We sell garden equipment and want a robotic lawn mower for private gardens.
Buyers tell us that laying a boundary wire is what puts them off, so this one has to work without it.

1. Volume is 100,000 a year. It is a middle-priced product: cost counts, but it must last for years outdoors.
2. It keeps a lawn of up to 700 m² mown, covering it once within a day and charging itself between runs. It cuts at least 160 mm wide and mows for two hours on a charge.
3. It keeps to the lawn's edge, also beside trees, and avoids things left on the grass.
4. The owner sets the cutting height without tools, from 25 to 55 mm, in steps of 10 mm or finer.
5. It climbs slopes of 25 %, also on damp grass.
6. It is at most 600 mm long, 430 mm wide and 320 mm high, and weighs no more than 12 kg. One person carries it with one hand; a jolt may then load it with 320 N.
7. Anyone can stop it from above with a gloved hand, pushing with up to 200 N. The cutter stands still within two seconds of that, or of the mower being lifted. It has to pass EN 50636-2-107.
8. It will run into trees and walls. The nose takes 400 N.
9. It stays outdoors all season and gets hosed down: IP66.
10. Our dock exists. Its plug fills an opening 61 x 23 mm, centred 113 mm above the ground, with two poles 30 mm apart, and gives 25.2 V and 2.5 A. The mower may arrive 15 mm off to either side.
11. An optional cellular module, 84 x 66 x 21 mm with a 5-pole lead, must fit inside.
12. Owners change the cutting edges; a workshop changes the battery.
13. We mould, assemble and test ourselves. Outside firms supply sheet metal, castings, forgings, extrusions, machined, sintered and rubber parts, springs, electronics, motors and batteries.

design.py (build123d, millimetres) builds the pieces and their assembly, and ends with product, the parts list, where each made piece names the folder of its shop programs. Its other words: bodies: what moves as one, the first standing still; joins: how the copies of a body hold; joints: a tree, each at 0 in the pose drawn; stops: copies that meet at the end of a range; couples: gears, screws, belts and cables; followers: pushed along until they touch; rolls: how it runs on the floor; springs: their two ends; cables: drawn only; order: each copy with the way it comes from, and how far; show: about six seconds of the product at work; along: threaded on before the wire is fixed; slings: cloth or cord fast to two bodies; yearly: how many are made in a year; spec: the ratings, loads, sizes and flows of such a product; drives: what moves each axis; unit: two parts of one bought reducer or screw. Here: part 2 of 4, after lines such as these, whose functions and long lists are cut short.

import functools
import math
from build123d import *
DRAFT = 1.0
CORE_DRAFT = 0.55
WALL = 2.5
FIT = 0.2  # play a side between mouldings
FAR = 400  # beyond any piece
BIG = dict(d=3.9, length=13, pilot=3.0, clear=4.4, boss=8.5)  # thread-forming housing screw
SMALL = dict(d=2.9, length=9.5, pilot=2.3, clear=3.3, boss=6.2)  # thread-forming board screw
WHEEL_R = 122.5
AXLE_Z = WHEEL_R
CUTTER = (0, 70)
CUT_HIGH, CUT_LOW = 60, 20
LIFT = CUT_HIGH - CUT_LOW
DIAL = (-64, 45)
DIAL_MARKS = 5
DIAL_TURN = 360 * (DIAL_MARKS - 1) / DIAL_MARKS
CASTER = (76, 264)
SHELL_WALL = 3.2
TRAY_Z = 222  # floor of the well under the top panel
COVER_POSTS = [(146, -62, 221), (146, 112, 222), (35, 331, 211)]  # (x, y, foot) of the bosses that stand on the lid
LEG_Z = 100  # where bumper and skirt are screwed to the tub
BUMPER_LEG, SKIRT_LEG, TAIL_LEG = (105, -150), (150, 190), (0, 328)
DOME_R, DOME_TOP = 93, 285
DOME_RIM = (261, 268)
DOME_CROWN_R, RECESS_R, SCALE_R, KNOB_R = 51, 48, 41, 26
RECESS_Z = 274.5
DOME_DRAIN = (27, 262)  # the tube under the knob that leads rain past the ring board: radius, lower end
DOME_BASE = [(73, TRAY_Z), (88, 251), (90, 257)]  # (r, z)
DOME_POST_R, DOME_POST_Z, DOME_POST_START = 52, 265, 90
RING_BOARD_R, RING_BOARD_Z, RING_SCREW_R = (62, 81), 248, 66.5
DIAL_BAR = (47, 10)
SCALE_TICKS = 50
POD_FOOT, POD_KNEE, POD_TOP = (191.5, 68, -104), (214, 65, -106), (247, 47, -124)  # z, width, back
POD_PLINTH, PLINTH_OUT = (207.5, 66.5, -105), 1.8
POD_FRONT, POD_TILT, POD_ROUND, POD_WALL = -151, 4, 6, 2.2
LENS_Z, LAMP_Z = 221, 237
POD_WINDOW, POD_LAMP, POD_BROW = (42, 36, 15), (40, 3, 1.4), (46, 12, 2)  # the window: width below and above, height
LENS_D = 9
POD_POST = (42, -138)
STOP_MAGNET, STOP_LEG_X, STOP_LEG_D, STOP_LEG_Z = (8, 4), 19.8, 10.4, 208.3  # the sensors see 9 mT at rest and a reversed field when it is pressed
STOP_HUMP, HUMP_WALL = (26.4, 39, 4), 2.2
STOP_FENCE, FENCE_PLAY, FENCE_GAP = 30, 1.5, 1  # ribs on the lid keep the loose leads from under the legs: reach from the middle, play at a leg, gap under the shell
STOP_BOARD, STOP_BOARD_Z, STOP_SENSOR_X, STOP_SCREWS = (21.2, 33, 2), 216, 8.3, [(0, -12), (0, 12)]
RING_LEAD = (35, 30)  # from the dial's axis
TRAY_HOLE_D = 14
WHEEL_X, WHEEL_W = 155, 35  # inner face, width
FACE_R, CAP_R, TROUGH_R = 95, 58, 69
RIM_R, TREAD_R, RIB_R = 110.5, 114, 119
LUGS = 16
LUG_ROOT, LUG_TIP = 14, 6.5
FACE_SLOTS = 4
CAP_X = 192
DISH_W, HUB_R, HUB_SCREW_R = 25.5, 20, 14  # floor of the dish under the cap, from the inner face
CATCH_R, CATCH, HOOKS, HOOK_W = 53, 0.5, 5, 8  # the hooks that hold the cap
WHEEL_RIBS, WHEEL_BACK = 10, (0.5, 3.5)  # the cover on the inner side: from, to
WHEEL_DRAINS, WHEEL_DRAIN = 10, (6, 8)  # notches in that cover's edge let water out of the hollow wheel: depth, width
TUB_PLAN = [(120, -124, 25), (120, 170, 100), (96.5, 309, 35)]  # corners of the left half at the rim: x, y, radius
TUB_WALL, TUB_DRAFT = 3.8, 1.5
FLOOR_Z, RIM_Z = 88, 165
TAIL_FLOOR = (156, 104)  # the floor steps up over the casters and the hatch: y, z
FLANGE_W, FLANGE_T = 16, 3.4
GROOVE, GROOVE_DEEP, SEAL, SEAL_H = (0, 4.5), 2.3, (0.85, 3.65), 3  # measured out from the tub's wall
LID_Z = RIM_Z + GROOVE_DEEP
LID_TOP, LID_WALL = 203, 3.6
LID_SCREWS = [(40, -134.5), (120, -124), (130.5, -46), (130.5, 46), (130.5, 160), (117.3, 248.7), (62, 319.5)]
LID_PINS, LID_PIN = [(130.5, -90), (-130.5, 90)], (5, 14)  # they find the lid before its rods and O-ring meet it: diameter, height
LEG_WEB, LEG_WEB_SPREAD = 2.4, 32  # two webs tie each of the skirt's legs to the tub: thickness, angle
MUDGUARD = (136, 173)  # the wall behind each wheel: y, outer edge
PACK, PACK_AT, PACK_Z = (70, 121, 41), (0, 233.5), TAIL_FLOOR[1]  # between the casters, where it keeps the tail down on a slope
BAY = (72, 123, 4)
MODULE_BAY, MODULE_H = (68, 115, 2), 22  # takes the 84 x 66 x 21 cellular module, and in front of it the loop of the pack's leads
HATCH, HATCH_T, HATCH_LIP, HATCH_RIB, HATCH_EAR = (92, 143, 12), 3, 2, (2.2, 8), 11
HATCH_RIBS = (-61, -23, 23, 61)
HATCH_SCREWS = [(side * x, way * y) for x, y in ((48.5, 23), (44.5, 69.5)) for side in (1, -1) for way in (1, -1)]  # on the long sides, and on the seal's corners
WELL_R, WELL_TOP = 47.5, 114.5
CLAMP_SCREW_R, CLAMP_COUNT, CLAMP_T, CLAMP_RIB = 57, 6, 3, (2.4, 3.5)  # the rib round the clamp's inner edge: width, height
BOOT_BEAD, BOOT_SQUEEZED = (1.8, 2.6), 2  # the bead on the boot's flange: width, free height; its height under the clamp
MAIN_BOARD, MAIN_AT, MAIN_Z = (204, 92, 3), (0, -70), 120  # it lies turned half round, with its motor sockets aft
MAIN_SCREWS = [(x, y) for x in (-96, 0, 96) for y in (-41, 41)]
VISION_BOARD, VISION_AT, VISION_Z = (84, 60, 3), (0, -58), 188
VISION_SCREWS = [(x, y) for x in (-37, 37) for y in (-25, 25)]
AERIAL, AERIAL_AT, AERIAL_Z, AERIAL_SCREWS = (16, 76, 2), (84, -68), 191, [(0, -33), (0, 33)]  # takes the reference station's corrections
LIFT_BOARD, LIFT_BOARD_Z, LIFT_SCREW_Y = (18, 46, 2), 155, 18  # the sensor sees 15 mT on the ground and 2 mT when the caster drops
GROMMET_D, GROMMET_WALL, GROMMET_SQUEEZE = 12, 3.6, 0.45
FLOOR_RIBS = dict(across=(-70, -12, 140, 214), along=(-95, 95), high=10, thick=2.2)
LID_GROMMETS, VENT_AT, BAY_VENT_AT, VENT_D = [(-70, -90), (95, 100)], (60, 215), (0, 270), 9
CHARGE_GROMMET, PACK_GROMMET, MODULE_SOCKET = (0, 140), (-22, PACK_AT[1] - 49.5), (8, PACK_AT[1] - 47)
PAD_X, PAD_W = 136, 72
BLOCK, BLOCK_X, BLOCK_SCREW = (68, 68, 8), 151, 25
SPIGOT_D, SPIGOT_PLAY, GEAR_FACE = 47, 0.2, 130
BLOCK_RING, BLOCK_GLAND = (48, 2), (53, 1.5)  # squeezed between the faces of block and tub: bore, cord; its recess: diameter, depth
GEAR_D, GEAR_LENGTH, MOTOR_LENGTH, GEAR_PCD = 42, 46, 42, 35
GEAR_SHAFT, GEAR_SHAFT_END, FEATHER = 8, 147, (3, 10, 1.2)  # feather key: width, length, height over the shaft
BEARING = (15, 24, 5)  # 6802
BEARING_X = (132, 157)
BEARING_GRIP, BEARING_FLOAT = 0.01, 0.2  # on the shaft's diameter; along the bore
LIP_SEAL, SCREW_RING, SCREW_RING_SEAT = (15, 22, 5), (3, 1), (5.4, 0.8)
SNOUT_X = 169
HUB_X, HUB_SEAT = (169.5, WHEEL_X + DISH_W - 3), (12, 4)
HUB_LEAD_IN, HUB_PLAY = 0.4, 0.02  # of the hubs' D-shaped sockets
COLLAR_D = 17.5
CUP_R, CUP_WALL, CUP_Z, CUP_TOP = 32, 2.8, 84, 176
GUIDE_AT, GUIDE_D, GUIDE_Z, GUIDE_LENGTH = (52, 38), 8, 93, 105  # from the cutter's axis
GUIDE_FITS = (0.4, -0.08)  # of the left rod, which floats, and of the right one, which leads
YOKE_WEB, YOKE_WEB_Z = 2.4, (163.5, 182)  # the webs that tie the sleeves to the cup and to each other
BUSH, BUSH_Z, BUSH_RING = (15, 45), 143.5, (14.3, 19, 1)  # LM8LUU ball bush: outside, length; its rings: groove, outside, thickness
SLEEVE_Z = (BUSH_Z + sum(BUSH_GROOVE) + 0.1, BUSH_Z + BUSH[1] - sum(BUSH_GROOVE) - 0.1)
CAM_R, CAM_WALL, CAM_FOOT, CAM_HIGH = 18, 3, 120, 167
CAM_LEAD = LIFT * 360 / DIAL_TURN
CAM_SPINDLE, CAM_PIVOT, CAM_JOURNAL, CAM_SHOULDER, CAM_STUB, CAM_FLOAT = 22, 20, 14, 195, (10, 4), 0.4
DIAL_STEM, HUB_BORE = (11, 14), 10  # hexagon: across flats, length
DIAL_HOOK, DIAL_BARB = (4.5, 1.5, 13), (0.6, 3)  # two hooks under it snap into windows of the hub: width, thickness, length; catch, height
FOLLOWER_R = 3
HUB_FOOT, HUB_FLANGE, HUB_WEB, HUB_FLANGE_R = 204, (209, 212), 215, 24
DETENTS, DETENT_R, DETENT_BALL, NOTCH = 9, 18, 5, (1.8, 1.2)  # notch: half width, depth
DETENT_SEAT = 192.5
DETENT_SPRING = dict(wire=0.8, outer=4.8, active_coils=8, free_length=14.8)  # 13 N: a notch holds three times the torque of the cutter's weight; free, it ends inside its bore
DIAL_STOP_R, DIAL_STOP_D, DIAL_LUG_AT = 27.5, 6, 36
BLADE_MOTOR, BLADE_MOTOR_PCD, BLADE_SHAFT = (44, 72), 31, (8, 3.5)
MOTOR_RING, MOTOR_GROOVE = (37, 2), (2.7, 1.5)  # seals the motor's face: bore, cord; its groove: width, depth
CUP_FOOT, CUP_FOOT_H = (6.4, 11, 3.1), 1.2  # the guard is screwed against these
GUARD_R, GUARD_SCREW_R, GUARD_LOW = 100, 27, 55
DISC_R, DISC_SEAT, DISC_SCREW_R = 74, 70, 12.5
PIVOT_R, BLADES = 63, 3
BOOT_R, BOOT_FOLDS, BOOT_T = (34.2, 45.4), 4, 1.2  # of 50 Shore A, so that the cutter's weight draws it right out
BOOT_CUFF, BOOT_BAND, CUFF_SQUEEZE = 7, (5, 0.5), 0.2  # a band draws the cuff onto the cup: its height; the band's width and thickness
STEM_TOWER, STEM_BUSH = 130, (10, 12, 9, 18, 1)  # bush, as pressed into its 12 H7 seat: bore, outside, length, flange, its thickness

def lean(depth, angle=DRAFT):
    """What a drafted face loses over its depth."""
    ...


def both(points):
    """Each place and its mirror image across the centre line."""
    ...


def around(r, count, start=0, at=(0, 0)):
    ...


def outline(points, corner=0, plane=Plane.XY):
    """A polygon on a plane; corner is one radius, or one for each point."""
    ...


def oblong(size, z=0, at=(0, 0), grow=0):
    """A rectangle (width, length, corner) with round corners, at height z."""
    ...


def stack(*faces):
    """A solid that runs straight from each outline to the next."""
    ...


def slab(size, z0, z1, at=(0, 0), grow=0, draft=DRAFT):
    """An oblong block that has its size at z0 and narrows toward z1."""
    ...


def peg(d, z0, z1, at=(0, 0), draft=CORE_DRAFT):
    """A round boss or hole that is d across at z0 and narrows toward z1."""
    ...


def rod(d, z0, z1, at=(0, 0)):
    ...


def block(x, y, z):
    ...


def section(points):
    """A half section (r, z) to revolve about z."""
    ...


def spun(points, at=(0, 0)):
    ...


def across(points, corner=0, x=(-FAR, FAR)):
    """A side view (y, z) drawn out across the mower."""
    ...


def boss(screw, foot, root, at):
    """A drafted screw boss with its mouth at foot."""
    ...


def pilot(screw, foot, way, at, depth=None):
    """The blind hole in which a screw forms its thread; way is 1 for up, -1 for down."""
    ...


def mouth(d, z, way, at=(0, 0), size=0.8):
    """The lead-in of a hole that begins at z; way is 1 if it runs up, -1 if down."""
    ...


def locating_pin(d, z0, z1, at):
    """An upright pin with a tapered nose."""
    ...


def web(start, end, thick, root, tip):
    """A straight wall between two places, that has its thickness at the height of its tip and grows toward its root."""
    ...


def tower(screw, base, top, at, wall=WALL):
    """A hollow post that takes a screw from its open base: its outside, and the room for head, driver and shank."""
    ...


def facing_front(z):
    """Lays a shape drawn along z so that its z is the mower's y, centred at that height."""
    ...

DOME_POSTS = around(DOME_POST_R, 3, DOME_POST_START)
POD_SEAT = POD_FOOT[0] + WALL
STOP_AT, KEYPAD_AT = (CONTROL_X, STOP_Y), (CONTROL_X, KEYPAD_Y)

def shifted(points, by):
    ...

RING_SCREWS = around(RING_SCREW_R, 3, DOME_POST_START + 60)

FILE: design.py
def make_dome_base():
    (r0, z0), (r1, z1), (r2, z2) = DOME_BASE
    with BuildPart() as base:
        revolve(section([(11, z0), *DOME_BASE, (r2 - WALL, z2), (r1 - WALL - 0.1, z1 + 0.8), (r0 - 1.6, z0 + WALL), (11, z0 + WALL)]), Axis.Z)
        add([boss(SMALL, RING_BOARD_Z, z0 + 1, at) for at in RING_SCREWS])
        add([pilot(SMALL, RING_BOARD_Z, -1, at, 22) for at in RING_SCREWS], mode=Mode.SUBTRACT)
        add([rod(TRAY_HOLE_D, z0 - 1, z0 + 4, at) for at in [*DOME_POSTS, RING_LEAD]], mode=Mode.SUBTRACT)
    return base.part


def make_light_ring():
    seat, low, high = DOME_BASE[2][0] - WALL - FIT, DOME_BASE[2][1], DOME_RIM[0]
    spigot = DOME_R - WALL - 0.4
    with BuildPart() as ring:
        revolve(section([(seat - 2.4, low - 1.5), (seat - 0.6, low - 1.5), (seat, low), (DOME_R + 0.4, low), (DOME_R + 0.3, high), (spigot, high), (spigot - 0.1, high + 3),
                         (spigot - 2, high + 3), (spigot - 2.1, high - 1.5), (76, high - 1.5), (76, low + 0.3), (seat - 2.5, low + 0.3)]), Axis.Z)
    return ring.part


def make_dome():
    (low, high), (drain, foot) = DOME_RIM, DOME_DRAIN
    outside = [(DOME_R, low), (DOME_R - 0.2, high - 2), (DOME_R - 2, high + 0.5), (DOME_CROWN_R, DOME_TOP), (RECESS_R, DOME_TOP), (SCALE_R + 0.5, RECESS_Z + 3), (SCALE_R + 0.3, RECESS_Z), (drain + 0.2, RECESS_Z)]
    inside = [(drain, foot), (drain + 1.7, foot), (drain + 1.9, RECESS_Z - WALL), (SCALE_R + 2.7, RECESS_Z - WALL), (SCALE_R + 2.9, RECESS_Z + 2), (RECESS_R + 1.1, DOME_TOP - WALL), (DOME_CROWN_R - 0.5, DOME_TOP - WALL),
              (DOME_R - WALL - 0.2, high - 2), (DOME_R - WALL, low)]
    with BuildPart() as dome:
        revolve(section(outside + inside), Axis.Z)
        add([boss(BIG, DOME_POST_Z, DOME_TOP - 2.2, at) for at in DOME_POSTS])
        add([pilot(BIG, DOME_POST_Z, 1, at, 15) for at in DOME_POSTS], mode=Mode.SUBTRACT)
    return dome.part


def make_scale_ring():
    top, step = RECESS_Z + WALL, SCALE_TICKS // DIAL_MARKS
    with BuildPart() as scale_ring:
        revolve(section([(KNOB_R + 0.4, RECESS_Z), (SCALE_R, RECESS_Z), (SCALE_R - 0.1, top), (KNOB_R + 0.5, top)]), Axis.Z)
        for long in (True, False):
            ticks = [Rot(0, 0, 360 * k / SCALE_TICKS) * block((-0.5, 0.5), (SCALE_R - (7 if long else 4.5), SCALE_R - 2), (top - 0.4, top + 1))
                     for k in range(SCALE_TICKS) if (k % step == 0) == long]
            add(ticks, mode=Mode.SUBTRACT)
    return scale_ring.part


def d_peg(d, flat, z0, z1, grow=0, draft=0):
    """A round seat with one flat, that carries torque; it has its size at z0."""
    side = [(flat + grow, z0), (d, z0), (d, z1), (flat + grow - lean(z1 - z0, draft), z1)]
    return peg(d + 2 * grow, z0, z1, draft=draft) - Solid.extrude(Pos(0, -d) * section(side), (0, 2 * d, 0))


HUB_TOP = RECESS_Z + 0.5
DIAL_STEM_END = HUB_TOP - DIAL_STEM[1]


def dial_stem(end, grow=0):
    """A hexagon that hangs from the dial, with one corner cut off so that it goes in one way only."""
    def cut(z):
        half = DIAL_STEM[0] / 2 + grow - lean(HUB_TOP - z, CORE_DRAFT)
        key = half * (2 - math.sqrt(3))
        return outline([(half, key), *around(2 * half / math.sqrt(3), 6)[1:], (half, -key)], plane=Plane.XY.offset(z))

    return stack(cut(HUB_TOP), cut(end))


BARB_TOP = DIAL_STEM_END - DIAL_HOOK[2] + DIAL_BARB[1]


def dial_hooks():
    (width, thick, length), catch, r = DIAL_HOOK, DIAL_BARB[0], HUB_BORE / 2 - 0.3
    tip, barb = DIAL_STEM_END - length, HUB_BORE / 2 - 0.1 + catch
    ring = spun([(r - thick, DIAL_STEM_END + 1), (r - thick + 0.15, tip), (r - 0.3, tip), (barb, BARB_TOP - 0.8), (barb, BARB_TOP - 0.15), (r, BARB_TOP), (r, DIAL_STEM_END + 1)])
    return ring & across([(-width / 2, tip), (width / 2, tip), (width / 2 + 0.15, DIAL_STEM_END + 1), (-width / 2 - 0.15, DIAL_STEM_END + 1)])


def hub_windows():
    half = DIAL_HOOK[0] / 2 + 0.4
    return block((-FAR, FAR), (-half, half), (BARB_TOP - DIAL_BARB[1] - 0.8, BARB_TOP + 0.1))


def make_dial():
    length, width = DIAL_BAR
    top, bar = HUB_TOP + WALL, (width, length, 3)
    with BuildPart() as dial:
        add(peg(2 * KNOB_R, HUB_TOP, top, draft=5))
        add(slab(bar, top, DOME_TOP - 0.2, draft=4))
        chamfer(dial.edges().group_by(Axis.Z)[-1], 0.8)
        add(block((-0.6, 0.6), (length / 2 - 15, length / 2 - 3), (DOME_TOP - 0.6, DOME_TOP)), mode=Mode.SUBTRACT)  # the pointer
        add([slab((width - 4, length / 2 - 9, 2), HUB_TOP, DOME_TOP - 2.2, (0, way * (length / 4 + 2.5)), draft=3) for way in (1, -1)], mode=Mode.SUBTRACT)
        add([dial_stem(DIAL_STEM_END), dial_hooks()])
        add(peg(3.6, DIAL_STEM_END, DOME_TOP - 2.2), mode=Mode.SUBTRACT)
    return dial.part


def pod_front(z):
    return POD_FRONT + lean(z - POD_FOOT[0], POD_TILT)


def pod_body(inset):
    def ring(z, width, back, more=0, out=0):
        front = pod_front(z) - out
        return oblong((width, back - front, POD_ROUND), z, (0, (back + front) / 2), -inset - more)

    (z, width, back), (ledge, ledge_w, ledge_back) = POD_TOP, POD_PLINTH
    plinth = [ring(POD_FOOT[0] - 2, *POD_FOOT[1:], out=PLINTH_OUT), ring(ledge - inset / 2, ledge_w, ledge_back, out=PLINTH_OUT), ring(ledge + 1.5 - inset / 2, ledge_w - 0.8, ledge_back - 0.2)]
    return stack(*plinth, ring(*POD_KNEE), ring(z - 2 - inset / 2, width, back), ring(z - inset, width, back, 2 - inset / 2))


def pod_sole(lift=0):
    """All that lies below the pod's rim, which steps up over the lid."""
    z = POD_FOOT[0] + lift
    return across([(-190, 150), (-70, 150), (-70, z + 23), (-90, z + 23), (-124, z + 14), (-129, z), (-190, z)], x=(-90, 90))


def pod_place(z, depth):
    """On the pod's leaning front, so far behind it."""
    return Pos(0, pod_front(z), z) * Rot(-90 - POD_TILT, 0, 0) * Pos(0, 0, depth)


def on_pod(shape, z, y0, y1, grow=0):
    """A plate (an oblong's size, or a face) that lies on the pod's leaning front, from y0 to y1 behind it."""
    face = shape if isinstance(shape, Face) else oblong(shape, grow=grow)
    return Solid.extrude(pod_place(z, y0) * face, (0, (y1 - y0) / math.cos(math.radians(POD_TILT)), 0))


def pod_window(grow=0):
    below, above, half = (size / 2 + grow for size in POD_WINDOW)
    return outline([(-above, -half), (above, -half), (below, half), (-below, half)], 3 + grow)


def pod_openings():
    return [on_pod(pod_window(), LENS_Z, -1, 3), on_pod(POD_LAMP, LAMP_Z, -2, 3, -0.3)]


def make_camera_pod():
    ears = both([POD_POST])
    with BuildPart() as pod:
        add(pod_body(0))
        add(slab((2 * POD_POST[0] + 10, 10, 4.5), POD_FOOT[0], POD_SEAT, (0, POD_POST[1])))
        add(on_pod(POD_BROW, LAMP_Z, 1, -1.2) & across([(-170, 200), (-140, 200), (-140, 250), (-170, 250)], x=(-20.5, 20.5)))
        add([pod_body(POD_WALL), pod_sole()], mode=Mode.SUBTRACT)
        add(pod_openings(), mode=Mode.SUBTRACT)
        add([rod(SMALL["clear"], POD_FOOT[0] - 1, POD_SEAT + 1, at) for at in ears], mode=Mode.SUBTRACT)
    return pod.part


def make_lamp_strip():
    with BuildPart() as strip:
        add(on_pod(POD_LAMP, LAMP_Z, -1.2, POD_WALL - 0.1, -0.35))
    return strip.part


def make_camera_window():
    with BuildPart() as window:
        add(pod_place(LENS_Z, 0) * rod(LENS_D, 2, 3))
    return window.part


def make_camera():
    """Its black hood fills the pod's window, and locates it."""
    lay = pod_place(LENS_Z, 0)
    with BuildPart() as camera:
        add([on_pod((35, 32, 2), LENS_Z + 3, POD_WALL + 0.05, 12), on_pod(pod_window(1.4), LENS_Z, POD_WALL + 0.05, 4.5), on_pod(pod_window(-0.15), LENS_Z, 0.5, 3)])
        add(lay * stack(Pos(0, 0, 0.4) * pod_window(-0.7), oblong((13, 12.5, 4), 5.5)), mode=Mode.SUBTRACT)
        add(lay * rod(LENS_D + 2, 2, 6))
        add(lay * rod(LENS_D + 0.1, 2, 3.05), mode=Mode.SUBTRACT)
    return camera.part


# ================================================================ drive wheel, along z from its inner face
WHEEL_SCREWS = around(HUB_SCREW_R, 3, 180)
WHEEL_WALL, RIM_W = 3.5, (2.5, WHEEL_W - 3)


def wheel_face():
    """The wheel's outside, from the dish to the rim."""
    return [(TROUGH_R - 8, DISH_W), (TROUGH_R, WHEEL_W), (FACE_R, WHEEL_W), (FACE_R + 0.1, RIM_W[1]), (RIM_R - 0.3, RIM_W[1]), (RIM_R, RIM_W[0])]


HOOK_TOP = CAP_X - WHEEL_X - 2.6


def at_hooks(points):
    """Short arcs of a section (r, z), one between every second pair of ribs."""
    arc = spun(points) & block((0, FAR), (-HOOK_W / 2, HOOK_W / 2), (0, FAR))
    return [Rot(0, 0, 180 / WHEEL_RIBS + 360 * k / HOOKS) * arc for k in range(HOOKS)]


def hook_windows():
    """The openings under the hooks' barbs."""
    return at_hooks([(CATCH_R - 0.55, DISH_W - 5), (CATCH_R + 1, DISH_W - 5), (CATCH_R + 0.8, HOOK_TOP - 1.5), (CATCH_R + 0.1, HOOK_TOP - 1.5), (CATCH_R + 0.1, HOOK_TOP - 1.7), (CATCH_R - 0.4, HOOK_TOP - 2.2)])


def make_wheel():
    t, seat = WHEEL_WALL, DISH_W - 3
    inside = [(RIM_R - t + 0.3, RIM_W[0]), (RIM_R - t, RIM_W[1] - t), (FACE_R - t, RIM_W[1] - t), (FACE_R - t - 0.1, WHEEL_W - t), (TROUGH_R + 1.6, WHEEL_W - t), (TROUGH_R - 6, seat), (8.2, seat)]
    hook = [(CATCH_R - 1.8, DISH_W - 1), (CATCH_R + 0.1, DISH_W - 1), (CATCH_R + 0.1, HOOK_TOP - 1.2), (CATCH_R - 0.7, HOOK_TOP), (CATCH_R - 1.5, HOOK_TOP)]
    foot = WHEEL_BACK[1] + 3
    web = [(HUB_R + 1.5, 16), (HUB_R + 4, 16), (HUB_R + 12, foot), (RIM_R - 2, foot), (RIM_R - 2, RIM_W[1] - 2), (FACE_R - 2, RIM_W[1] - 2), (FACE_R - 2, WHEEL_W - 2), (TROUGH_R + 1, WHEEL_W - 2),
           (TROUGH_R - 7, seat + 1.5), (HUB_R + 1.5, seat + 1.5)]
    rib = Solid.extrude(Pos(0, -2) * section(web), (0, 4, 0)) & across([(-0.95, 0), (0.95, 0), (1.3, WHEEL_W), (-1.3, WHEEL_W)])
    with BuildPart() as wheel:
        revolve(section([(8.2, DISH_W), *wheel_face(), *inside]), Axis.Z)
        add(at_hooks(hook))
        add(hook_windows(), mode=Mode.SUBTRACT)
        revolve(section([(HUB_R + 0.5, 15), (HUB_R + 2.8, 15), (HUB_R + 3, seat + 1), (HUB_R + 0.15, seat + 1)]), Axis.Z)  # pilot for the hub
        add([Rot(0, 0, 360 * k / WHEEL_RIBS) * rib for k in range(WHEEL_RIBS)])
        add([Rot(0, 0, 45 + 360 * k / FACE_SLOTS) * block((TROUGH_R + 3, FACE_R - 1.5), (-1, 1), (WHEEL_W - 1, WHEEL_W + 1)) for k in range(FACE_SLOTS)], mode=Mode.SUBTRACT)
        add([rod(4.4, seat - 1, DISH_W + 1, at) for at in WHEEL_SCREWS], mode=Mode.SUBTRACT)
    return wheel.part


def make_wheel_back():
    (low, high), (deep, wide), edge = WHEEL_BACK, WHEEL_DRAIN, RIM_R - WHEEL_WALL + 0.2
    with BuildPart() as back:
        revolve(section([(HUB_R + 1.5, low), (edge, low), (edge - 0.05, high + 3), (edge - 2.4, high + 3), (edge - 2.6, high), (HUB_R + 1.5, high)]), Axis.Z)
        drain = slab((2 * deep, wide, 2), low, high + 3, (edge, 0), draft=-DRAFT)
        add([Rot(0, 0, 360 * (k + 0.5) / WHEEL_DRAINS) * drain for k in range(WHEEL_DRAINS)], mode=Mode.SUBTRACT)
    return back.part


def lug(way):
    """One lug of the outer (1) or inner (-1) row, pointing along x."""
    mid = WHEEL_W / 2

    def cut(tip, half_tip, half_root, w):
        return outline([(TREAD_R - 2, -half_root), (tip, -half_tip), (tip, half_tip), (TREAD_R - 2, half_root)], plane=Plane.XY.offset(mid + way * w))

    return stack(cut(WHEEL_R, LUG_TIP / 2, LUG_ROOT / 2, 0), cut(WHEEL_R - 0.2, LUG_TIP / 2 - 0.2, LUG_ROOT / 2 - 0.2, mid - 5), cut(WHEEL_R - 3, LUG_TIP / 2 + 0.3, LUG_ROOT / 2 - 0.4, mid - 0.8))


def make_tread():
    mid = WHEEL_W / 2
    crown = [(RIM_R - 2, WHEEL_W), (TREAD_R, WHEEL_W - 1.5), (TREAD_R + 0.5, mid + 2.2), (RIB_R - 0.1, mid + 1.4), (RIB_R, mid)]
    inner = [(r, WHEEL_W - w) for r, w in crown[-2::-1]]
    with BuildPart() as tread:
        revolve(section([*wheel_face()[:1:-1], *crown, *inner, (RIM_R - WHEEL_WALL + 0.4, 0), (RIM_R - WHEEL_WALL + 0.3, RIM_W[0])]), Axis.Z)
        add([Rot(0, 0, 180 * k / LUGS) * lug(-1 if k % 2 else 1) for k in range(2 * LUGS)])
    return tread.part


def make_wheel_cap():
    top = CAP_X - WHEEL_X
    bead = top - 5.4
    with BuildPart() as cap:
        revolve(section([(0, top), (CAP_R - 3, top - 0.3), (CAP_R - 1.4, top - 1.4), (CAP_R - 1.2, DISH_W), (CATCH_R + 1, DISH_W), (CATCH_R + 0.3, bead - 1.6), (CATCH_R + 0.1 - CATCH + 0.1, bead - 0.4),
                         (CATCH_R + 0.2 - CATCH, bead + 0.5), (CATCH_R + 0.3, bead + 1.1), (CATCH_R + 0.25, top - 2.4), (0, top - 2.2)]), Axis.Z)
    return cap.part


# ================================================================ chassis
def plan(grow, z):
    """The tub's outline, grown outward, at height z."""
    corners = [*TUB_PLAN, *((-x, y, r) for x, y, r in TUB_PLAN[::-1])]
    points, spots = [Vector(c[:2]) for c in corners], []
    for k, point in enumerate(points):
        a, b = ((q - p).cross(Vector(0, 0, 1)).normalized() for p, q in ((points[k - 1], point), (point, points[(k + 1) % len(points)])))
        spots.append(tuple(point + (a + b) * (grow / (1 + a.dot(b))))[:2])
    return outline(spots, [c[2] + grow for c in corners], Plane.XY.offset(z))


def rim(grow, z0, z1, draft=DRAFT):
    """A slab of the tub's outline that narrows from z0 toward z1."""
    return stack(plan(grow, z0), plan(grow - lean(z1 - z0, draft), z1))


def lobe(at, z0, z1, width=22):
    """An ear of the flange that reaches out to a post."""
    turn = 0 if abs(at[0]) > TUB_PLAN[0][0] else math.copysign(90, at[1]) * math.copysign(1, at[0])
    return Pos(*at[:2]) * Rot(0, 0, turn + 180 * (at[0] < 0)) * slab((38, width, 9), z0, z1, (-9, 0))


def sideways(side):
    """Lays a shape drawn along z on the drive axle, pointing out to that side."""
    return Location((0, 0, AXLE_Z), (0, 90 * side, 0))


PACK_TOP = PACK_Z + PACK[2]
BAY_TOP = PACK_TOP + MODULE_H
LEGS = both([BUMPER_LEG, SKIRT_LEG, TAIL_LEG])
GUIDES = shifted(both([GUIDE_AT]), CUTTER)
CASTERS = both([CASTER])[::-1]
BLOCK_SCREWS = [(x, y) for x in (-BLOCK_SCREW, BLOCK_SCREW) for y in (-BLOCK_SCREW, BLOCK_SCREW)]
CLAMP_SCREWS = around(CLAMP_SCREW_R, CLAMP_COUNT)
LIFT_SCREWS = [(0, -LIFT_SCREW_Y), (0, LIFT_SCREW_Y)]
FRONT_WALL_Y = TUB_PLAN[0][1] + lean(RIM_Z - CHARGE_GROMMET[1], TUB_DRAFT)


def bays(inset):
    """The room for the pack, and over it that for the module."""
    return slab(BAY, PACK_Z - 1 + inset, PACK_TOP + inset, PACK_AT, inset + 0.4).fuse(slab(MODULE_BAY, PACK_TOP, BAY_TOP + inset, PACK_AT, inset))


@functools.cache
def tub_body(inset):
    """The tub's hull with the battery bay and the cutter's well, which open downward."""
    y, z = TAIL_FLOOR
    step = across([(y - 10 - inset / 2, FLOOR_Z - 1 + inset), (y - inset / 2, z + inset), (FAR, z + inset), (FAR, FLOOR_Z - 1 + inset)])
    well = peg(2 * (WELL_R + inset), FLOOR_Z - 1, WELL_TOP - TUB_WALL + inset, CUTTER, DRAFT)
    return rim(-inset, RIM_Z, FLOOR_Z + inset, TUB_DRAFT).cut(step, bays(inset), well)


def board_posts():
    """The posts under the main board and the lift sensors: their place, the floor's underside there, and their top."""
    main = [(at, FLOOR_Z, MAIN_Z) for at in shifted(MAIN_SCREWS, MAIN_AT)]
    return main + [(at, TAIL_FLOOR[1], LIFT_BOARD_Z) for caster in CASTERS for at in shifted(LIFT_SCREWS, caster)]


def post_core(at, floor, top, grow=0):
    """Tall posts are cored from below, up to the screw's boss."""
    return peg(4 + 2 * grow, top - 14 + grow, floor - 1 + grow, at, -CORE_DRAFT)


def motor_pad():
    """The ribbed seat of an axle block, drawn along z."""
    root = TUB_PLAN[0][0] - 3
    parts = [peg(BLOCK_GLAND[0] + 4, PAD_X, root, draft=-CORE_DRAFT), *(boss(BIG, PAD_X, root, at) for at in BLOCK_SCREWS)]
    ties = [Rot(0, 0, 45 + 90 * k) * slab((7, 2, 0.4), PAD_X - 1, root, (SPIGOT_D / 2 + 6, 0), draft=-CORE_DRAFT) for k in range(4)]
    return parts[0].fuse(*parts[1:], *ties)


def motor_pad_holes():
    gland, deep = BLOCK_GLAND
    return [peg(SPIGOT_D + SPIGOT_PLAY, PAD_X - deep, TUB_PLAN[0][0] - 8), peg(gland, PAD_X, PAD_X - deep), *(pilot(BIG, PAD_X, -1, at, 18) for at in BLOCK_SCREWS)]


def pad_frame(side):
    """The frame round a motor pad, from the floor up to the flange."""
    root = TUB_PLAN[0][0] - 3
    frame = stack(*(outline([(side * root, -w), (side * PAD_X, -w), (side * PAD_X, w), (side * root, w)], plane=Plane.XY.offset(z))
                    for w, z in ((PAD_W / 2, FLOOR_Z), (PAD_W / 2 + lean(RIM_Z - FLOOR_Z, CORE_DRAFT), RIM_Z - 1))))
    low, high = FLOOR_Z + TUB_WALL, RIM_Z - FLANGE_T - 0.5
    return frame - sideways(side) * slab((high - low, PAD_W - 6, 2), PAD_X, root - 1, (side * (AXLE_Z - (low + high) / 2), 0), draft=CORE_DRAFT)


def charge_hole():
    return facing_front(CHARGE_GROMMET[1]) * peg(GROMMET_D, FRONT_WALL_Y - 1, FRONT_WALL_Y + 5, (CHARGE_GROMMET[0], 0))


def floor_ribs():
    floor, (step_y, step_z) = FLOOR_Z + TUB_WALL, TAIL_FLOOR
    high, thick = FLOOR_RIBS["high"], FLOOR_RIBS["thick"]
    ribs = [slab((2 * FAR, thick, 0.4), z - 1, z + (high / 2 if abs(y) < GEAR_D else high), (0, y)) for y in FLOOR_RIBS["across"] for z in [step_z + TUB_WALL if y > step_y else floor]]
    ribs += [slab((thick, 205, 0.4), floor - 1, floor + high / 2, (x, 80)) for x in FLOOR_RIBS["along"]]
    gussets = [slab((22, thick + 0.8, 0.4), floor - 1, RIM_Z - 8, (x, y), draft=CORE_DRAFT) for x in (-118, 118) for y in (-42, 42, 100)]
    return [rib & tub_body(TUB_WALL / 2) for rib in ribs + gussets]

def outriggers():
    """The webs from the skirt's legs to the tub's wall, and the mudguards."""
    (y, edge), webs = MUDGUARD, []
    for at in both([SKIRT_LEG, TAIL_LEG]):
        toward = 90 + math.copysign(90, at[0]) if at[0] else -90
        webs += [web(at, around(46 if at[0] else 27, 1, toward + way * LEG_WEB_SPREAD, at)[0], LEG_WEB, RIM_Z, LEG_Z + 15) for way in (1, -1)]
    return webs + [web((side * (TUB_PLAN[0][0] - 4), y), (side * edge, y), LEG_WEB, RIM_Z, FLOOR_Z + 1) for side in (1, -1)]


def make_tub():
    flange, floor, tail = RIM_Z - FLANGE_T, FLOOR_Z + TUB_WALL, TAIL_FLOOR[1]
    lid_screws, hatch_screws, clamp_screws = both(LID_SCREWS), shifted(HATCH_SCREWS, PACK_AT), shifted(CLAMP_SCREWS, CUTTER)
    posts, clamp = board_posts(), WELL_TOP + BOOT_SQUEEZED
    with BuildPart() as tub:
        add(tub_body(0))
        add([rim(FLANGE_W, RIM_Z, flange), *(lobe(at, RIM_Z, flange) for at in LEGS), pad_frame(1), pad_frame(-1)])
        add([sideways(side) * motor_pad() for side in (1, -1)])
        add(outriggers())
        # Rim with the seal's groove, and the bosses for the lid
        add(rim(GROOVE[1] + 2.4, RIM_Z, LID_Z))
        add([rod(BIG["boss"], RIM_Z - 1, LID_Z, at) + peg(BIG["boss"], RIM_Z - 1, LID_Z - 14.5, at) for at in lid_screws])
        add([rod(BIG["boss"], RIM_Z - 1, LID_Z, at) + locating_pin(LID_PIN[0], LID_Z, LID_Z + LID_PIN[1], at) for at in LID_PINS])
        add(rim(GROOVE[1], LID_Z, RIM_Z) - rim(GROOVE[0], LID_Z, RIM_Z, -DRAFT), mode=Mode.SUBTRACT)
        add([tub_body(TUB_WALL), rim(-TUB_WALL, RIM_Z, LID_Z + 1, -DRAFT)], mode=Mode.SUBTRACT)
        add([pilot(BIG, LID_Z, -1, at, 12) for at in lid_screws], mode=Mode.SUBTRACT)
        # The bay's roof stands above the rim
        add(bays(TUB_WALL))
        add(bays(0), mode=Mode.SUBTRACT)
        # Legs for bumper and skirt
        add([peg(15, flange + 1, LEG_Z + 13, at, DRAFT) + boss(BIG, LEG_Z, LEG_Z + 14, at) for at in LEGS])
        add([peg(9.5, RIM_Z + 1, LEG_Z + 16, at, DRAFT) for at in LEGS] + [pilot(BIG, LEG_Z, 1, at) for at in LEGS], mode=Mode.SUBTRACT)
        # Ribs and bosses on the floor
        add(floor_ribs())
        add([boss(BIG, PACK_Z + 13, PACK_Z + 1, at) for at in hatch_screws] + [boss(BIG, clamp, floor - 1, at) for at in clamp_screws])
        add([peg(GUIDE_D + 6, BUSH_Z - LIFT - 1, floor - 1, at, -DRAFT) for at in GUIDES] + [peg(CAM_PIVOT + 5.5, CAM_FOOT, floor - 1, DIAL, -CORE_DRAFT)])
        add([peg(STEM_BUSH[1] + 6.5, STEM_TOWER, tail + 1, at, -CORE_DRAFT) for at in CASTERS])
        add([boss(SMALL, top, low + 1, at) for at, low, top in posts] + [post_core(at, low, top, 2) for at, low, top in posts if top - low > 20])
        add([pilot(BIG, PACK_Z, 1, at, 10.5) for at in hatch_screws] + [pilot(BIG, clamp, -1, at, 24) for at in clamp_screws], mode=Mode.SUBTRACT)
        add([rod(GUIDE_D + fit, GUIDE_Z, GUIDE_Z + 12, at) + peg(5, GUIDE_Z, floor, at) for at, fit in zip(GUIDES, GUIDE_FITS)], mode=Mode.SUBTRACT)
        add([peg(CAM_PIVOT + 0.4, CAM_FOOT, floor, DIAL), *(rod(STEM_BUSH[1], tail - 1, STEM_TOWER + 1, at) for at in CASTERS)], mode=Mode.SUBTRACT)
        add([pilot(SMALL, top, -1, at, 12) for at, _, top in posts] + [post_core(at, low, top) for at, low, top in posts if top - low > 20], mode=Mode.SUBTRACT)
        # Openings
        add([sideways(side) * hole for side in (1, -1) for hole in motor_pad_holes()], mode=Mode.SUBTRACT)
        add([peg(2 * WELL_R - 1.2, WELL_TOP - TUB_WALL - 1, WELL_TOP + 1, CUTTER, DRAFT), charge_hole()], mode=Mode.SUBTRACT)
        add([peg(d, BAY_TOP - 1, BAY_TOP + 5, at) for d, at in ((GROMMET_D, PACK_GROMMET), (GROMMET_D, MODULE_SOCKET), (VENT_D, BAY_VENT_AT))], mode=Mode.SUBTRACT)
    return tub.part


def seal_band(shape, sides, z0, z1):
    """An endless seal between two sizes of the outline shape(grow, z), that narrows to a bead above and below."""
    levels = [(0.8, z0), (0, z0 + 0.9), (0, z1 - 0.9), (0.8, z1)]
    with BuildPart() as seal:
        add(stack(*(shape(sides[1] - loss, z) for loss, z in levels)))
        add(stack(*(shape(sides[0] + loss, z) for loss, z in levels)), mode=Mode.SUBTRACT)
    return seal.part


def make_lid_seal():
    return seal_band(plan, SEAL, RIM_Z, RIM_Z + SEAL_H)


def lid_body(inset):
    knee = LID_TOP - 3 - inset / 2
    return stack(plan(-0.5 - inset, LID_Z), plan(-2 - inset, knee), plan(-5 - inset / 2, LID_TOP - inset))


def stop_hump(inset):
    """It houses the stop board, and backs the floor on which the button lands."""
    return slab(STOP_HUMP, TRAY_Z - SHELL_WALL - 0.02 - inset, LID_TOP - 1 - 2 * inset, STOP_AT, -inset, -CORE_DRAFT)


def stop_fence():
    """A rib ahead of the button's legs and one behind; between them the lid drains to the sides."""
    aside = (STOP_LEG_D + HUMP_WALL) / 2 + FENCE_PLAY
    return [web(*shifted(both([(STOP_FENCE, way * aside)]), STOP_AT), HUMP_WALL, LID_TOP - 1, TRAY_Z - SHELL_WALL - FENCE_GAP) for way in (1, -1)]


def lid_towers():
    return [tower(BIG, LID_Z + 1, z, (x, y)) for x, y, z in both(COVER_POSTS)]


DETENT_AT = (DIAL[0] - DETENT_R, DIAL[1])
BALL_Z = HUB_FLANGE[0] - math.sqrt((DETENT_BALL / 2) ** 2 - NOTCH[0] ** 2) - 0.01
STOP_LEAD = math.degrees(math.asin(DIAL_STOP_D / DIAL_STOP_R))
DIAL_STOPS = [around(DIAL_STOP_R, 1, DIAL_LUG_AT + turn, DIAL)[0] for turn in (-STOP_LEAD - 0.1, DIAL_TURN + STOP_LEAD + 0.1)]


def make_lid():
    under, towers, stop_screws = LID_TOP - LID_WALL, lid_towers(), shifted(STOP_SCREWS, STOP_AT)
    hung = [*((at, VISION_Z) for at in shifted(VISION_SCREWS, VISION_AT)), *((at, AERIAL_Z) for at in shifted(AERIAL_SCREWS, AERIAL_AT))]
    ribs = [slab((2 * x, 2.2, 0.4), under + 1, under - 8, (0, y)) for x, y in ((116, -18), (116, 130), (108, 200), (98, 260))]
    with BuildPart() as lid:
        add([lid_body(0), rim(FLANGE_W, LID_Z, LID_Z + LID_WALL), *(lobe(at, LID_Z, LID_Z + LID_WALL, 19) & block((-153.5, 153.5), (-FAR, FAR), (0, FAR)) for at in both(COVER_POSTS))])
        add(lid_body(LID_WALL), mode=Mode.SUBTRACT)
        add([*ribs, *(outside for outside, _ in towers), *(boss(SMALL, z, under + 1, at) for at, z in hung)])
        add([peg(GUIDE_D + 6, BUSH_Z + BUSH[1] + 1, under + 1, at, -DRAFT) for at in GUIDES] + [peg(CAM_JOURNAL + 8, CAM_SHOULDER + CAM_FLOAT, under + 1, DIAL, -DRAFT)])
        add([peg(DETENT_BALL + 4.6, under + 1, DETENT_SEAT - 2.5, DETENT_AT), peg(DETENT_BALL + 4.6, under + 1, HUB_FLANGE[0] - 0.5, DETENT_AT)])
        add([rod(DIAL_STOP_D, LID_TOP - 1, HUB_FLANGE[1], at) for at in DIAL_STOPS])
        # The stop board's bosses stand up through the shell, and place it
        add([stop_hump(0), *stop_fence()])
        add(stop_hump(HUMP_WALL), mode=Mode.SUBTRACT)
        add([locating_pin(SMALL["boss"], STOP_BOARD_Z, STOP_BOARD_Z + 10.5, at) for at in stop_screws])
        add([pilot(SMALL, STOP_BOARD_Z, 1, at, 8.7) for at in stop_screws], mode=Mode.SUBTRACT)
        add([*(room for _, room in towers), *(pilot(SMALL, z, 1, at, under - z) for at, z in hung)], mode=Mode.SUBTRACT)
        # Seats of the rods and of the cam's O-ring, with their lead-ins
        rods = [(at, GUIDE_D + max(fit, 0.2)) for at, fit in zip(GUIDES, GUIDE_FITS)]
        add([rod(d, SLEEVE_Z[1], GUIDE_Z + GUIDE_LENGTH + 0.5, at) + mouth(d, BUSH_Z + BUSH[1] + 1, 1, at, 1.6) for at, d in rods], mode=Mode.SUBTRACT)
        add([rod(CAM_JOURNAL + 0.4, CAM_SHOULDER, LID_TOP + 1, DIAL), rod(CAM_JOURNAL + 3.4, CAM_SHOULDER, CAM_SHOULDER + 3.6, DIAL)], mode=Mode.SUBTRACT)
        add(mouth(CAM_JOURNAL + 3.4, CAM_SHOULDER + CAM_FLOAT, 1, DIAL, 1), mode=Mode.SUBTRACT)
        add([rod(LID_PIN[0] + play, LID_Z - 1, LID_Z + 5, at) for at, play in zip(LID_PINS, (0.3, 0.6))], mode=Mode.SUBTRACT)
        add([peg(DETENT_BALL + 0.45, HUB_FLANGE[0], DETENT_SEAT, DETENT_AT), *(peg(2.4, HUB_FLANGE[1], LID_TOP, at) for at in DIAL_STOPS)], mode=Mode.SUBTRACT)
        add([rod(BIG["clear"], LID_Z - 1, LID_Z + 5, at) for at in both(LID_SCREWS)], mode=Mode.SUBTRACT)
        add([rod(VENT_D, under - 1, LID_TOP + 1, VENT_AT), *(rod(GROMMET_D, under - 1, LID_TOP + 1, at) for at in LID_GROMMETS)], mode=Mode.SUBTRACT)
    return lid.part


HATCH_Z = PACK_Z - HATCH_LIP - HATCH_T
HATCH_GROOVE, HATCH_SEAL = (3.4, 7.6), (4.2, 6.8)  # measured out from the bay's mouth


def make_hatch():
    top, (thick, high) = PACK_Z - HATCH_LIP, HATCH_RIB
    foot = HATCH_Z - high
    with BuildPart() as hatch:
        add(slab(HATCH, top, foot, grow=-1.6))
        add(slab(HATCH, foot, HATCH_Z, grow=-1.8 - thick), mode=Mode.SUBTRACT)
        add([slab((HATCH[0] - 6, thick, 0.4), HATCH_Z + 1, foot, (0, y)) for y in HATCH_RIBS] + [peg(6, HATCH_Z + 1, foot)])
        add([slab(HATCH, top, HATCH_Z), *(peg(HATCH_EAR, top, HATCH_Z, at, DRAFT) for at in HATCH_SCREWS)])
        add([slab(BAY, top, PACK_Z, grow=HATCH_GROOVE[1] + 1.8), *(peg(BIG["boss"], top, PACK_Z, at) for at in HATCH_SCREWS)])
        add(slab(BAY, PACK_Z, top, grow=HATCH_GROOVE[1]), mode=Mode.SUBTRACT)
        add(slab(BAY, top, PACK_Z, grow=HATCH_GROOVE[0]) - slab(BAY, PACK_Z, top, grow=HATCH_GROOVE[0] - 2))
        add([rod(BIG["clear"], HATCH_Z - 1, PACK_Z + 1, at) for at in HATCH_SCREWS], mode=Mode.SUBTRACT)
    return hatch.part


def make_hatch_seal():
    return seal_band(lambda grow, z: oblong(BAY, z, grow=grow), HATCH_SEAL, PACK_Z - HATCH_LIP, PACK_Z + 0.55)


# ================================================================ drive unit
GEAR_SCREWS = around(GEAR_PCD / 2, 4, 45)
SEAL_X = BEARING_X[1] + BEARING[2]
BLOCK_WALL = 3


def block_bore(stock=0):
    """Seats of the bearings and the lip seal; with stock, the cored hole that is bored out."""
    bearing, seal, lip = BEARING[1] / 2, LIP_SEAL[1] / 2, BEARING[0] / 2 + 1
    if stock:
        return spun([(0, GEAR_FACE - 1), (bearing - 0.25, GEAR_FACE - 1), (bearing - stock, SEAL_X - 0.3), (seal - 0.4, SEAL_X - 0.3), (seal - 0.6, SEAL_X + LIP_SEAL[2] - 0.3),
                     (lip, SEAL_X + LIP_SEAL[2] - 0.3), (lip, SNOUT_X + 1), (0, SNOUT_X + 1)])
    return spun([(0, GEAR_FACE), (bearing + 0.5, GEAR_FACE), (bearing, GEAR_FACE + 0.5), (bearing, SEAL_X), (seal, SEAL_X), (seal, SEAL_X + LIP_SEAL[2]),
                 (lip, SEAL_X + LIP_SEAL[2]), (lip, SNOUT_X + 1), (0, SNOUT_X + 1)])


def make_axle_block(stock=0):
    t, spigot, under = BLOCK_WALL, SPIGOT_D / 2, BLOCK_X - BLOCK_WALL
    hub = [(0, GEAR_FACE), (spigot - 0.7, GEAR_FACE), (spigot - 0.1, GEAR_FACE + 1), (spigot, PAD_X), (spigot + 3.8, PAD_X), (spigot + 4.2, under + 1), (spigot + 4.2, BLOCK_X), (0, BLOCK_X)]
    trough = [(14.65, GEAR_FACE + t), (20.5, GEAR_FACE + t), (20.7, PAD_X + t), (spigot - 0.2, PAD_X + t), (spigot + 0.2, BLOCK_X), (14.34, BLOCK_X)]
    with BuildPart() as axle_block:
        add(slab(BLOCK, PAD_X, BLOCK_X, draft=1.5))
        add(slab(BLOCK, PAD_X, under, grow=-2.6, draft=2), mode=Mode.SUBTRACT)
        revolve(section(hub), Axis.Z)
        add([peg(14.5, PAD_X, under + 1, at, -2) for at in BLOCK_SCREWS])
        add([Rot(0, 0, 45 + 90 * k) * slab((6, 6, 0.5), PAD_X, under + 1, (spigot + 4, 0), draft=-2) for k in range(4)])
        revolve(section(trough), Axis.Z, mode=Mode.SUBTRACT)
        add(peg(2 * 14.34, BLOCK_X, SNOUT_X, draft=1))
        add([peg(8.4, PAD_X + t, BLOCK_X + 1, at, -2) + rod(BIG["clear"], PAD_X - 1, PAD_X + t, at) for at in BLOCK_SCREWS], mode=Mode.SUBTRACT)
        add([block_bore(stock), *(rod(3.3, GEAR_FACE - 1, GEAR_FACE + t + 1, at) for at in GEAR_SCREWS)], mode=Mode.SUBTRACT)
        add([peg(SCREW_RING_SEAT[0], GEAR_FACE, GEAR_FACE + SCREW_RING_SEAT[1], at, 2) for at in GEAR_SCREWS], mode=Mode.SUBTRACT)
    return axle_block.part


SHAFT_END, SHAFT_BORE_END, SHAFT_TAP = HUB_X[1] - 0.6, GEAR_SHAFT_END + 4, (5, 4.2, 13, 16)  # tap: thread, drill, their depths
SHAFT_CHAMFER = 0.5


def make_wheel_shaft():
    r, collar, end, c = (BEARING[0] + BEARING_GRIP) / 2, COLLAR_D / 2, HUB_SEAT[0] / 2 - 0.02, SHAFT_CHAMFER
    z0, z1, z2 = BEARING_X[0], BEARING_X[0] + BEARING[2], BEARING_X[1]
    thread, drill, thread_deep, drill_deep = SHAFT_TAP
    with BuildPart() as shaft:
        revolve(section([(0, z0), (r - c, z0), (r, z0 + c), (r, z1), (collar, z1), (collar, z2), (r, z2), (r, HUB_X[0] - c), (r - c, HUB_X[0]), (end, HUB_X[0]),
                         (end, SHAFT_END - c), (end - c, SHAFT_END), (0, SHAFT_END)]), Axis.Z)
        add(block((HUB_SEAT[1] - 0.02, 10), (-10, 10), (HUB_X[0], SHAFT_END + 1)), mode=Mode.SUBTRACT)
        add([rod(GEAR_SHAFT, z0, SHAFT_BORE_END), block((0, GEAR_SHAFT / 2 + FEATHER[2] + 0.2), (-FEATHER[0] / 2, FEATHER[0] / 2), (z0, GEAR_SHAFT_END))], mode=Mode.SUBTRACT)
        add(rod(thread, SHAFT_END, SHAFT_END - thread_deep) + rod(drill, SHAFT_END, SHAFT_END - drill_deep), mode=Mode.SUBTRACT)
    return shaft.part


def make_wheel_hub(hole=4):
    with BuildPart() as hub:
        add(rod(2 * HUB_R, *HUB_X))
        add([d_peg(*HUB_SEAT, *HUB_X), *(rod(hole, *HUB_X, at) for at in WHEEL_SCREWS if hole)], mode=Mode.SUBTRACT)
        add(d_peg(*HUB_SEAT, HUB_X[0], HUB_X[0] + HUB_LEAD_IN, HUB_LEAD_IN, 45), mode=Mode.SUBTRACT)
    return hub.part


GEAR_BACK = GEAR_FACE - GEAR_LENGTH
MOTOR_BACK = GEAR_BACK - MOTOR_LENGTH
FEATHER_Z = (GEAR_SHAFT_END - 1 - FEATHER[1], GEAR_SHAFT_END - 1)


def make_gearbox():
    with BuildPart() as case:
        add([rod(GEAR_D, GEAR_BACK, GEAR_FACE), rod(BEARING[1] - 0.04, GEAR_FACE, BEARING_X[0] - BEARING_FLOAT)])
        add([rod(27, GEAR_BACK + 4, GEAR_FACE - 5), rod(5, GEAR_BACK, GEAR_BACK + 4), rod(GEAR_SHAFT + 0.06, GEAR_FACE - 5, GEAR_FACE), rod(21, GEAR_FACE, BEARING_X[0])], mode=Mode.SUBTRACT)
        add([rod(3, GEAR_FACE - 7, GEAR_FACE, at) for at in GEAR_SCREWS], mode=Mode.SUBTRACT)
    return case.part


def make_gear_output():
    with BuildPart() as output:
        add([rod(26, GEAR_BACK + 14, GEAR_FACE - 5.1), rod(GEAR_SHAFT - 0.02, GEAR_FACE - 6, GEAR_SHAFT_END)])
        add(block((2, GEAR_SHAFT / 2 + FEATHER[2]), (-FEATHER[0] / 2 + 0.01, FEATHER[0] / 2 - 0.01), FEATHER_Z))
    return output.part


def make_wheel_stator():
    with BuildPart() as stator:
        add(rod(GEAR_D, MOTOR_BACK, GEAR_BACK))
        add([rod(22, MOTOR_BACK + 8, GEAR_BACK - 5), rod(4.06, MOTOR_BACK + 3, GEAR_BACK)], mode=Mode.SUBTRACT)
    return stator.part


def make_wheel_rotor():
    with BuildPart() as rotor:
        add([rod(21, MOTOR_BACK + 8.1, GEAR_BACK - 5.1), rod(4, MOTOR_BACK + 3.5, GEAR_BACK + 6), rod(8, GEAR_BACK + 5, GEAR_BACK + 13.5)])
    return rotor.part


# ================================================================ height setting
CAM_TOWARD = math.degrees(math.atan2(CUTTER[1] - DIAL[1], CUTTER[0] - DIAL[0]))
FOLLOWER_AT = shifted(around(CAM_R, 1, CAM_TOWARD, DIAL), (-CUTTER[0], -CUTTER[1]))[0]
FOLLOWER_Z = CAM_HIGH + FOLLOWER_R * math.hypot(1, CAM_LEAD / (2 * math.pi * CAM_R)) + 0.02
GUARD_SCREWS, BLADE_MOTOR_SCREWS = around(GUARD_SCREW_R, 4), around(BLADE_MOTOR_PCD / 2, 4, 45)
CUP_FLOOR, GUARD_TOP = CUP_Z + 4, CUP_Z - CUP_FOOT_H
CUP_SPRUE = (0, -16)


def cup_feet():
    return [Rot(0, 0, 90 * k) * slab(CUP_FOOT, CUP_Z + 1, GUARD_TOP, (GUARD_SCREW_R, 0)) for k in range(len(GUARD_SCREWS))]


def cam_ramp():
    """The helical wall on which the motor cup rides."""
    cuts, first, last, foot = [], 14, -DIAL_TURN - 16, CAM_FOOT + 1
    for k in range(25):
        turn = first + (last - first) * k / 24
        top = CAM_HIGH + CAM_LEAD * turn / 360
        half, more = CAM_WALL / 2, lean(top - foot, CORE_DRAFT)
        points = [(CAM_R - half - more, more, foot), (CAM_R + half + more, more, foot), (CAM_R + half, 0, top), (CAM_R - half, 0, top)]
        cuts.append(Rot(0, 0, CAM_TOWARD + turn) * Wire.make_polygon(points))
    return Solid.make_loft(cuts)


def make_height_cam():
    pivot, spindle, journal, top = CAM_PIVOT / 2, CAM_SPINDLE / 2, CAM_JOURNAL / 2, CAM_FOOT + 3
    outside = [(pivot - 0.6, CAM_FOOT - 12), (pivot - 0.1, CAM_FOOT - 11), (pivot, CAM_FOOT), (CAM_R + 2.6, CAM_FOOT), (CAM_R + 2.5, top), (spindle, top), (spindle - 0.7, CAM_SHOULDER),
               (journal + 1.3, CAM_SHOULDER), (journal + 1.3, CAM_SHOULDER + 1), (journal + 0.04, CAM_SHOULDER + 1),  # a step that carries the O-ring past the lid's lead-in
               (journal - 0.05, HUB_FOOT - 0.8), (journal - 0.6, HUB_FOOT - 0.2), (0, HUB_FOOT - 0.2)]
    bore = [(0, CAM_SHOULDER + 5), (4.1, CAM_SHOULDER + 5), (4.2, CAM_SHOULDER - 3), (pivot - 3.1, CAM_SHOULDER - 3), (pivot - 2.3, CAM_FOOT - 12)]
    with BuildPart() as cam:
        revolve(section(outside + bore), Axis.Z)
        add([cam_ramp(), d_peg(*CAM_STUB, HUB_FOOT - 0.2, HUB_WEB, draft=CORE_DRAFT)])
        add(pilot(BIG, HUB_WEB, -1, (0, 0), 12), mode=Mode.SUBTRACT)
    return cam.part


def make_dial_hub():
    (low, high), (half, deep) = HUB_FLANGE, NOTCH
    notch = across([(-half - 1, low - 1), (half + 1, low - 1), (half - deep, low + deep), (deep - half, low + deep)], x=(DETENT_R - 3, DETENT_R + 3))
    with BuildPart() as hub:
        revolve(section([(0, HUB_FOOT), (7.8, HUB_FOOT), (8, low), (HUB_FLANGE_R, low), (HUB_FLANGE_R - 0.1, high), (8.9, high), (8.25, HUB_TOP), (0, HUB_TOP)]), Axis.Z)
        add(Rot(0, 0, DIAL_LUG_AT) * block((HUB_FLANGE_R - 1, DIAL_STOP_R + 2.5), (-DIAL_STOP_D / 2, DIAL_STOP_D / 2), HUB_FLANGE))
        add([Rot(0, 0, 180 - DIAL_TURN * k / (DETENTS - 1)) * notch for k in range(DETENTS)], mode=Mode.SUBTRACT)
        add([d_peg(*CAM_STUB, HUB_FOOT, HUB_WEB, 0.04, CORE_DRAFT), rod(BIG["clear"], HUB_WEB, HUB_WEB + 4), dial_stem(DIAL_STEM_END - 0.3, 0.12)], mode=Mode.SUBTRACT)
        add([Rot(0, 0, 90) * peg(HUB_BORE, DIAL_STEM_END, HUB_WEB + WALL), hub_windows()], mode=Mode.SUBTRACT)
    return hub.part


DETENT_TOP = BALL_Z - math.sqrt((DETENT_BALL / 2) ** 2 - (DETENT_SPRING["outer"] / 2 - DETENT_SPRING["wire"]) ** 2)


def make_detent_spring():
    with BuildPart() as spring:
        outer, wire = DETENT_SPRING["outer"], DETENT_SPRING["wire"]
        add(rod(outer, 0, DETENT_TOP - DETENT_SEAT))
        add(rod(outer - 2 * wire, 0, FAR), mode=Mode.SUBTRACT)
    return spring.part


def yoke_webs():
    """Walls below and above the yoke: three from each sleeve to the cup, and one from sleeve to sleeve."""
    (x, y), walls = GUIDE_AT, []
    for side in (1, -1):
        walls += [((side * (x + 6), y - 6), (side * (CUP_R - 2), -9)), ((side * (x - 4), y - 3), (side * (CUP_R - 9), 17))]
    walls.append(((-x, y + 6), (x, y + 6)))
    walls += [((side * (x - 4), y + 5), (side * 4, CUP_R - 1)) for side in (1, -1)]
    return [web(*ends, YOKE_WEB, CUP_TOP - 1, tip) for ends in walls for tip in YOKE_WEB_Z]


def make_motor_cup():
    deck, sleeves, bush = CUP_TOP - 3, both([GUIDE_AT]), BUSH[0]
    x, y = GUIDE_AT
    yoke = outline([(0, -CUP_R - 24), (x + 23, y + 12), (-x - 23, y + 12)], [CUP_R + 3, 11.5, 11.5], Plane.XY.offset(deck))
    reach = math.hypot(*FOLLOWER_AT)
    with BuildPart() as cup:
        add(peg(2 * CUP_R, CUP_Z, CUP_TOP, draft=-CORE_DRAFT))
        extrude(yoke, 3, dir=(0, 0, 1))
        add(Rot(0, 0, CAM_TOWARD + 180) * slab((reach - 22, 7.6, 3.7), CUP_TOP, deck, (reach / 2 + 14.7, 0)))
        add(Rot(0, 0, CAM_TOWARD + 180) * slab((reach - 28, 2.4, 1), CUP_TOP, CUP_TOP + 7, (reach / 2 + 16, 0)))
        add([peg(2 * FOLLOWER_R, FOLLOWER_Z, deck + 1, FOLLOWER_AT, -DRAFT), Pos(*FOLLOWER_AT, FOLLOWER_Z) * Solid.make_sphere(FOLLOWER_R, angle2=0)])
        add([peg(bush + 5.4, deck + 1, end, at) for at in sleeves for end in SLEEVE_Z])
        add(yoke_webs())
        add(peg(2 * (CUP_R - CUP_WALL), CUP_FLOOR, CUP_TOP + 8, draft=-CORE_DRAFT), mode=Mode.SUBTRACT)
        add([boss(BIG, CUP_Z + 14, CUP_Z + 1, at) for at in GUARD_SCREWS])
        add([*cup_feet(), peg(5, CUP_Z + 1, GUARD_TOP, CUP_SPRUE)])
        groove, (wide, deep) = sum(MOTOR_RING) / 2, MOTOR_GROOVE
        revolve(section([(groove - wide / 2, CUP_FLOOR), (groove + wide / 2, CUP_FLOOR), (groove + wide / 2 - 0.05, CUP_FLOOR - deep), (groove - wide / 2 + 0.05, CUP_FLOOR - deep)]), Axis.Z, mode=Mode.SUBTRACT)
        add([pilot(BIG, GUARD_TOP, 1, at, 12.5) for at in GUARD_SCREWS] + [rod(3.3, CUP_Z, CUP_FLOOR, at) for at in BLADE_MOTOR_SCREWS] + [rod(22.2, CUP_Z, CUP_FLOOR)], mode=Mode.SUBTRACT)
        add([rod(bush, *SLEEVE_Z, at) + peg(bush + 1, SLEEVE_Z[1], SLEEVE_Z[1] - 1, at, 45) for at in sleeves], mode=Mode.SUBTRACT)
    return cup.part


CUFF_R, BEAD_R = CUP_R + BOOT_T / 2 - CUFF_SQUEEZE, WELL_R + 1.3  # the bead lies on the middle of the well's rim


def boot_line():
    """The middle of the boot's folded wall, as (r, z) in the xy plane."""
    inner, outer = BOOT_R
    low, high = CUP_Z + BOOT_CUFF, WELL_TOP + BOOT_T / 2
    step = (high - low) / (2 * BOOT_FOLDS + 1)
    path = [(CUFF_R, CUP_Z - BOOT_T), (CUFF_R, low), (outer, low), *((r, low + step * (k + 1)) for k in range(2 * BOOT_FOLDS) for r in ((outer, inner), (inner, outer))[k % 2]), (outer, high), (BEAD_R, high)]
    line = Wire.make_polygon([(*p, 0) for p in path], close=False)
    return line.fillet_2d(step / 2 - 0.3, line.vertices().filter_by(lambda v: v.Y > low - 1 and v.X < outer + 1))


def make_boot():
    (wide, high), lead = BOOT_BEAD, 0.5
    left, right, top = BEAD_R - wide / 2, BEAD_R + wide / 2, WELL_TOP + high
    with BuildPart() as boot:
        with BuildSketch(Plane.XZ):
            add(Face(boot_line().offset_2d(BOOT_T / 2)))
            Polygon((left, WELL_TOP), (right, WELL_TOP), (right, top - lead), (right - lead, top), (left + lead, top), (left, top - lead), align=None)
        revolve(axis=Axis.Z)
        split(bisect_by=Plane.XY.offset(CUP_Z))
    return boot.part


def make_boot_band():
    """An ear clamp, as pinched shut."""
    (wide, thick), r, low = BOOT_BAND, CUFF_R + BOOT_T / 2 - 0.1, CUP_Z + 0.5
    with BuildPart() as band:
        add([rod(2 * (r + thick), low, low + wide), block((-4, 4), (r - 1, r + 3.5), (low, low + wide))])
        add([rod(2 * r, low, low + wide), block((thick - 4, 4 - thick), (r + thick, r + 3.5 - thick), (low, low + wide))], mode=Mode.SUBTRACT)
    return band.part


def make_boot_clamp():
    z, (wide, high), bore = WELL_TOP + BOOT_SQUEEZED, CLAMP_RIB, WELL_R - 2.7
    with BuildPart() as clamp:
        add([peg(2 * (WELL_R + 5.5), z, z + CLAMP_T), peg(2 * (bore + wide), z, z + CLAMP_T + high)])
        add([Rot(0, 0, 360 * k / CLAMP_COUNT) * slab((16, 13, 5), z, z + CLAMP_T, (CLAMP_SCREW_R - 3, 0)) for k in range(CLAMP_COUNT)])
        add([peg(2 * bore, z, z + CLAMP_T + high, draft=-DRAFT), *(rod(BIG["clear"], z, z + CLAMP_T, at) for at in CLAMP_SCREWS)], mode=Mode.SUBTRACT)
    return clamp.part


# ================================================================ cutter
DISC_Z = CUT_HIGH + 1
PIVOTS, DISC_SCREWS = around(PIVOT_R, BLADES, 90), around(DISC_SCREW_R, 3, 180)
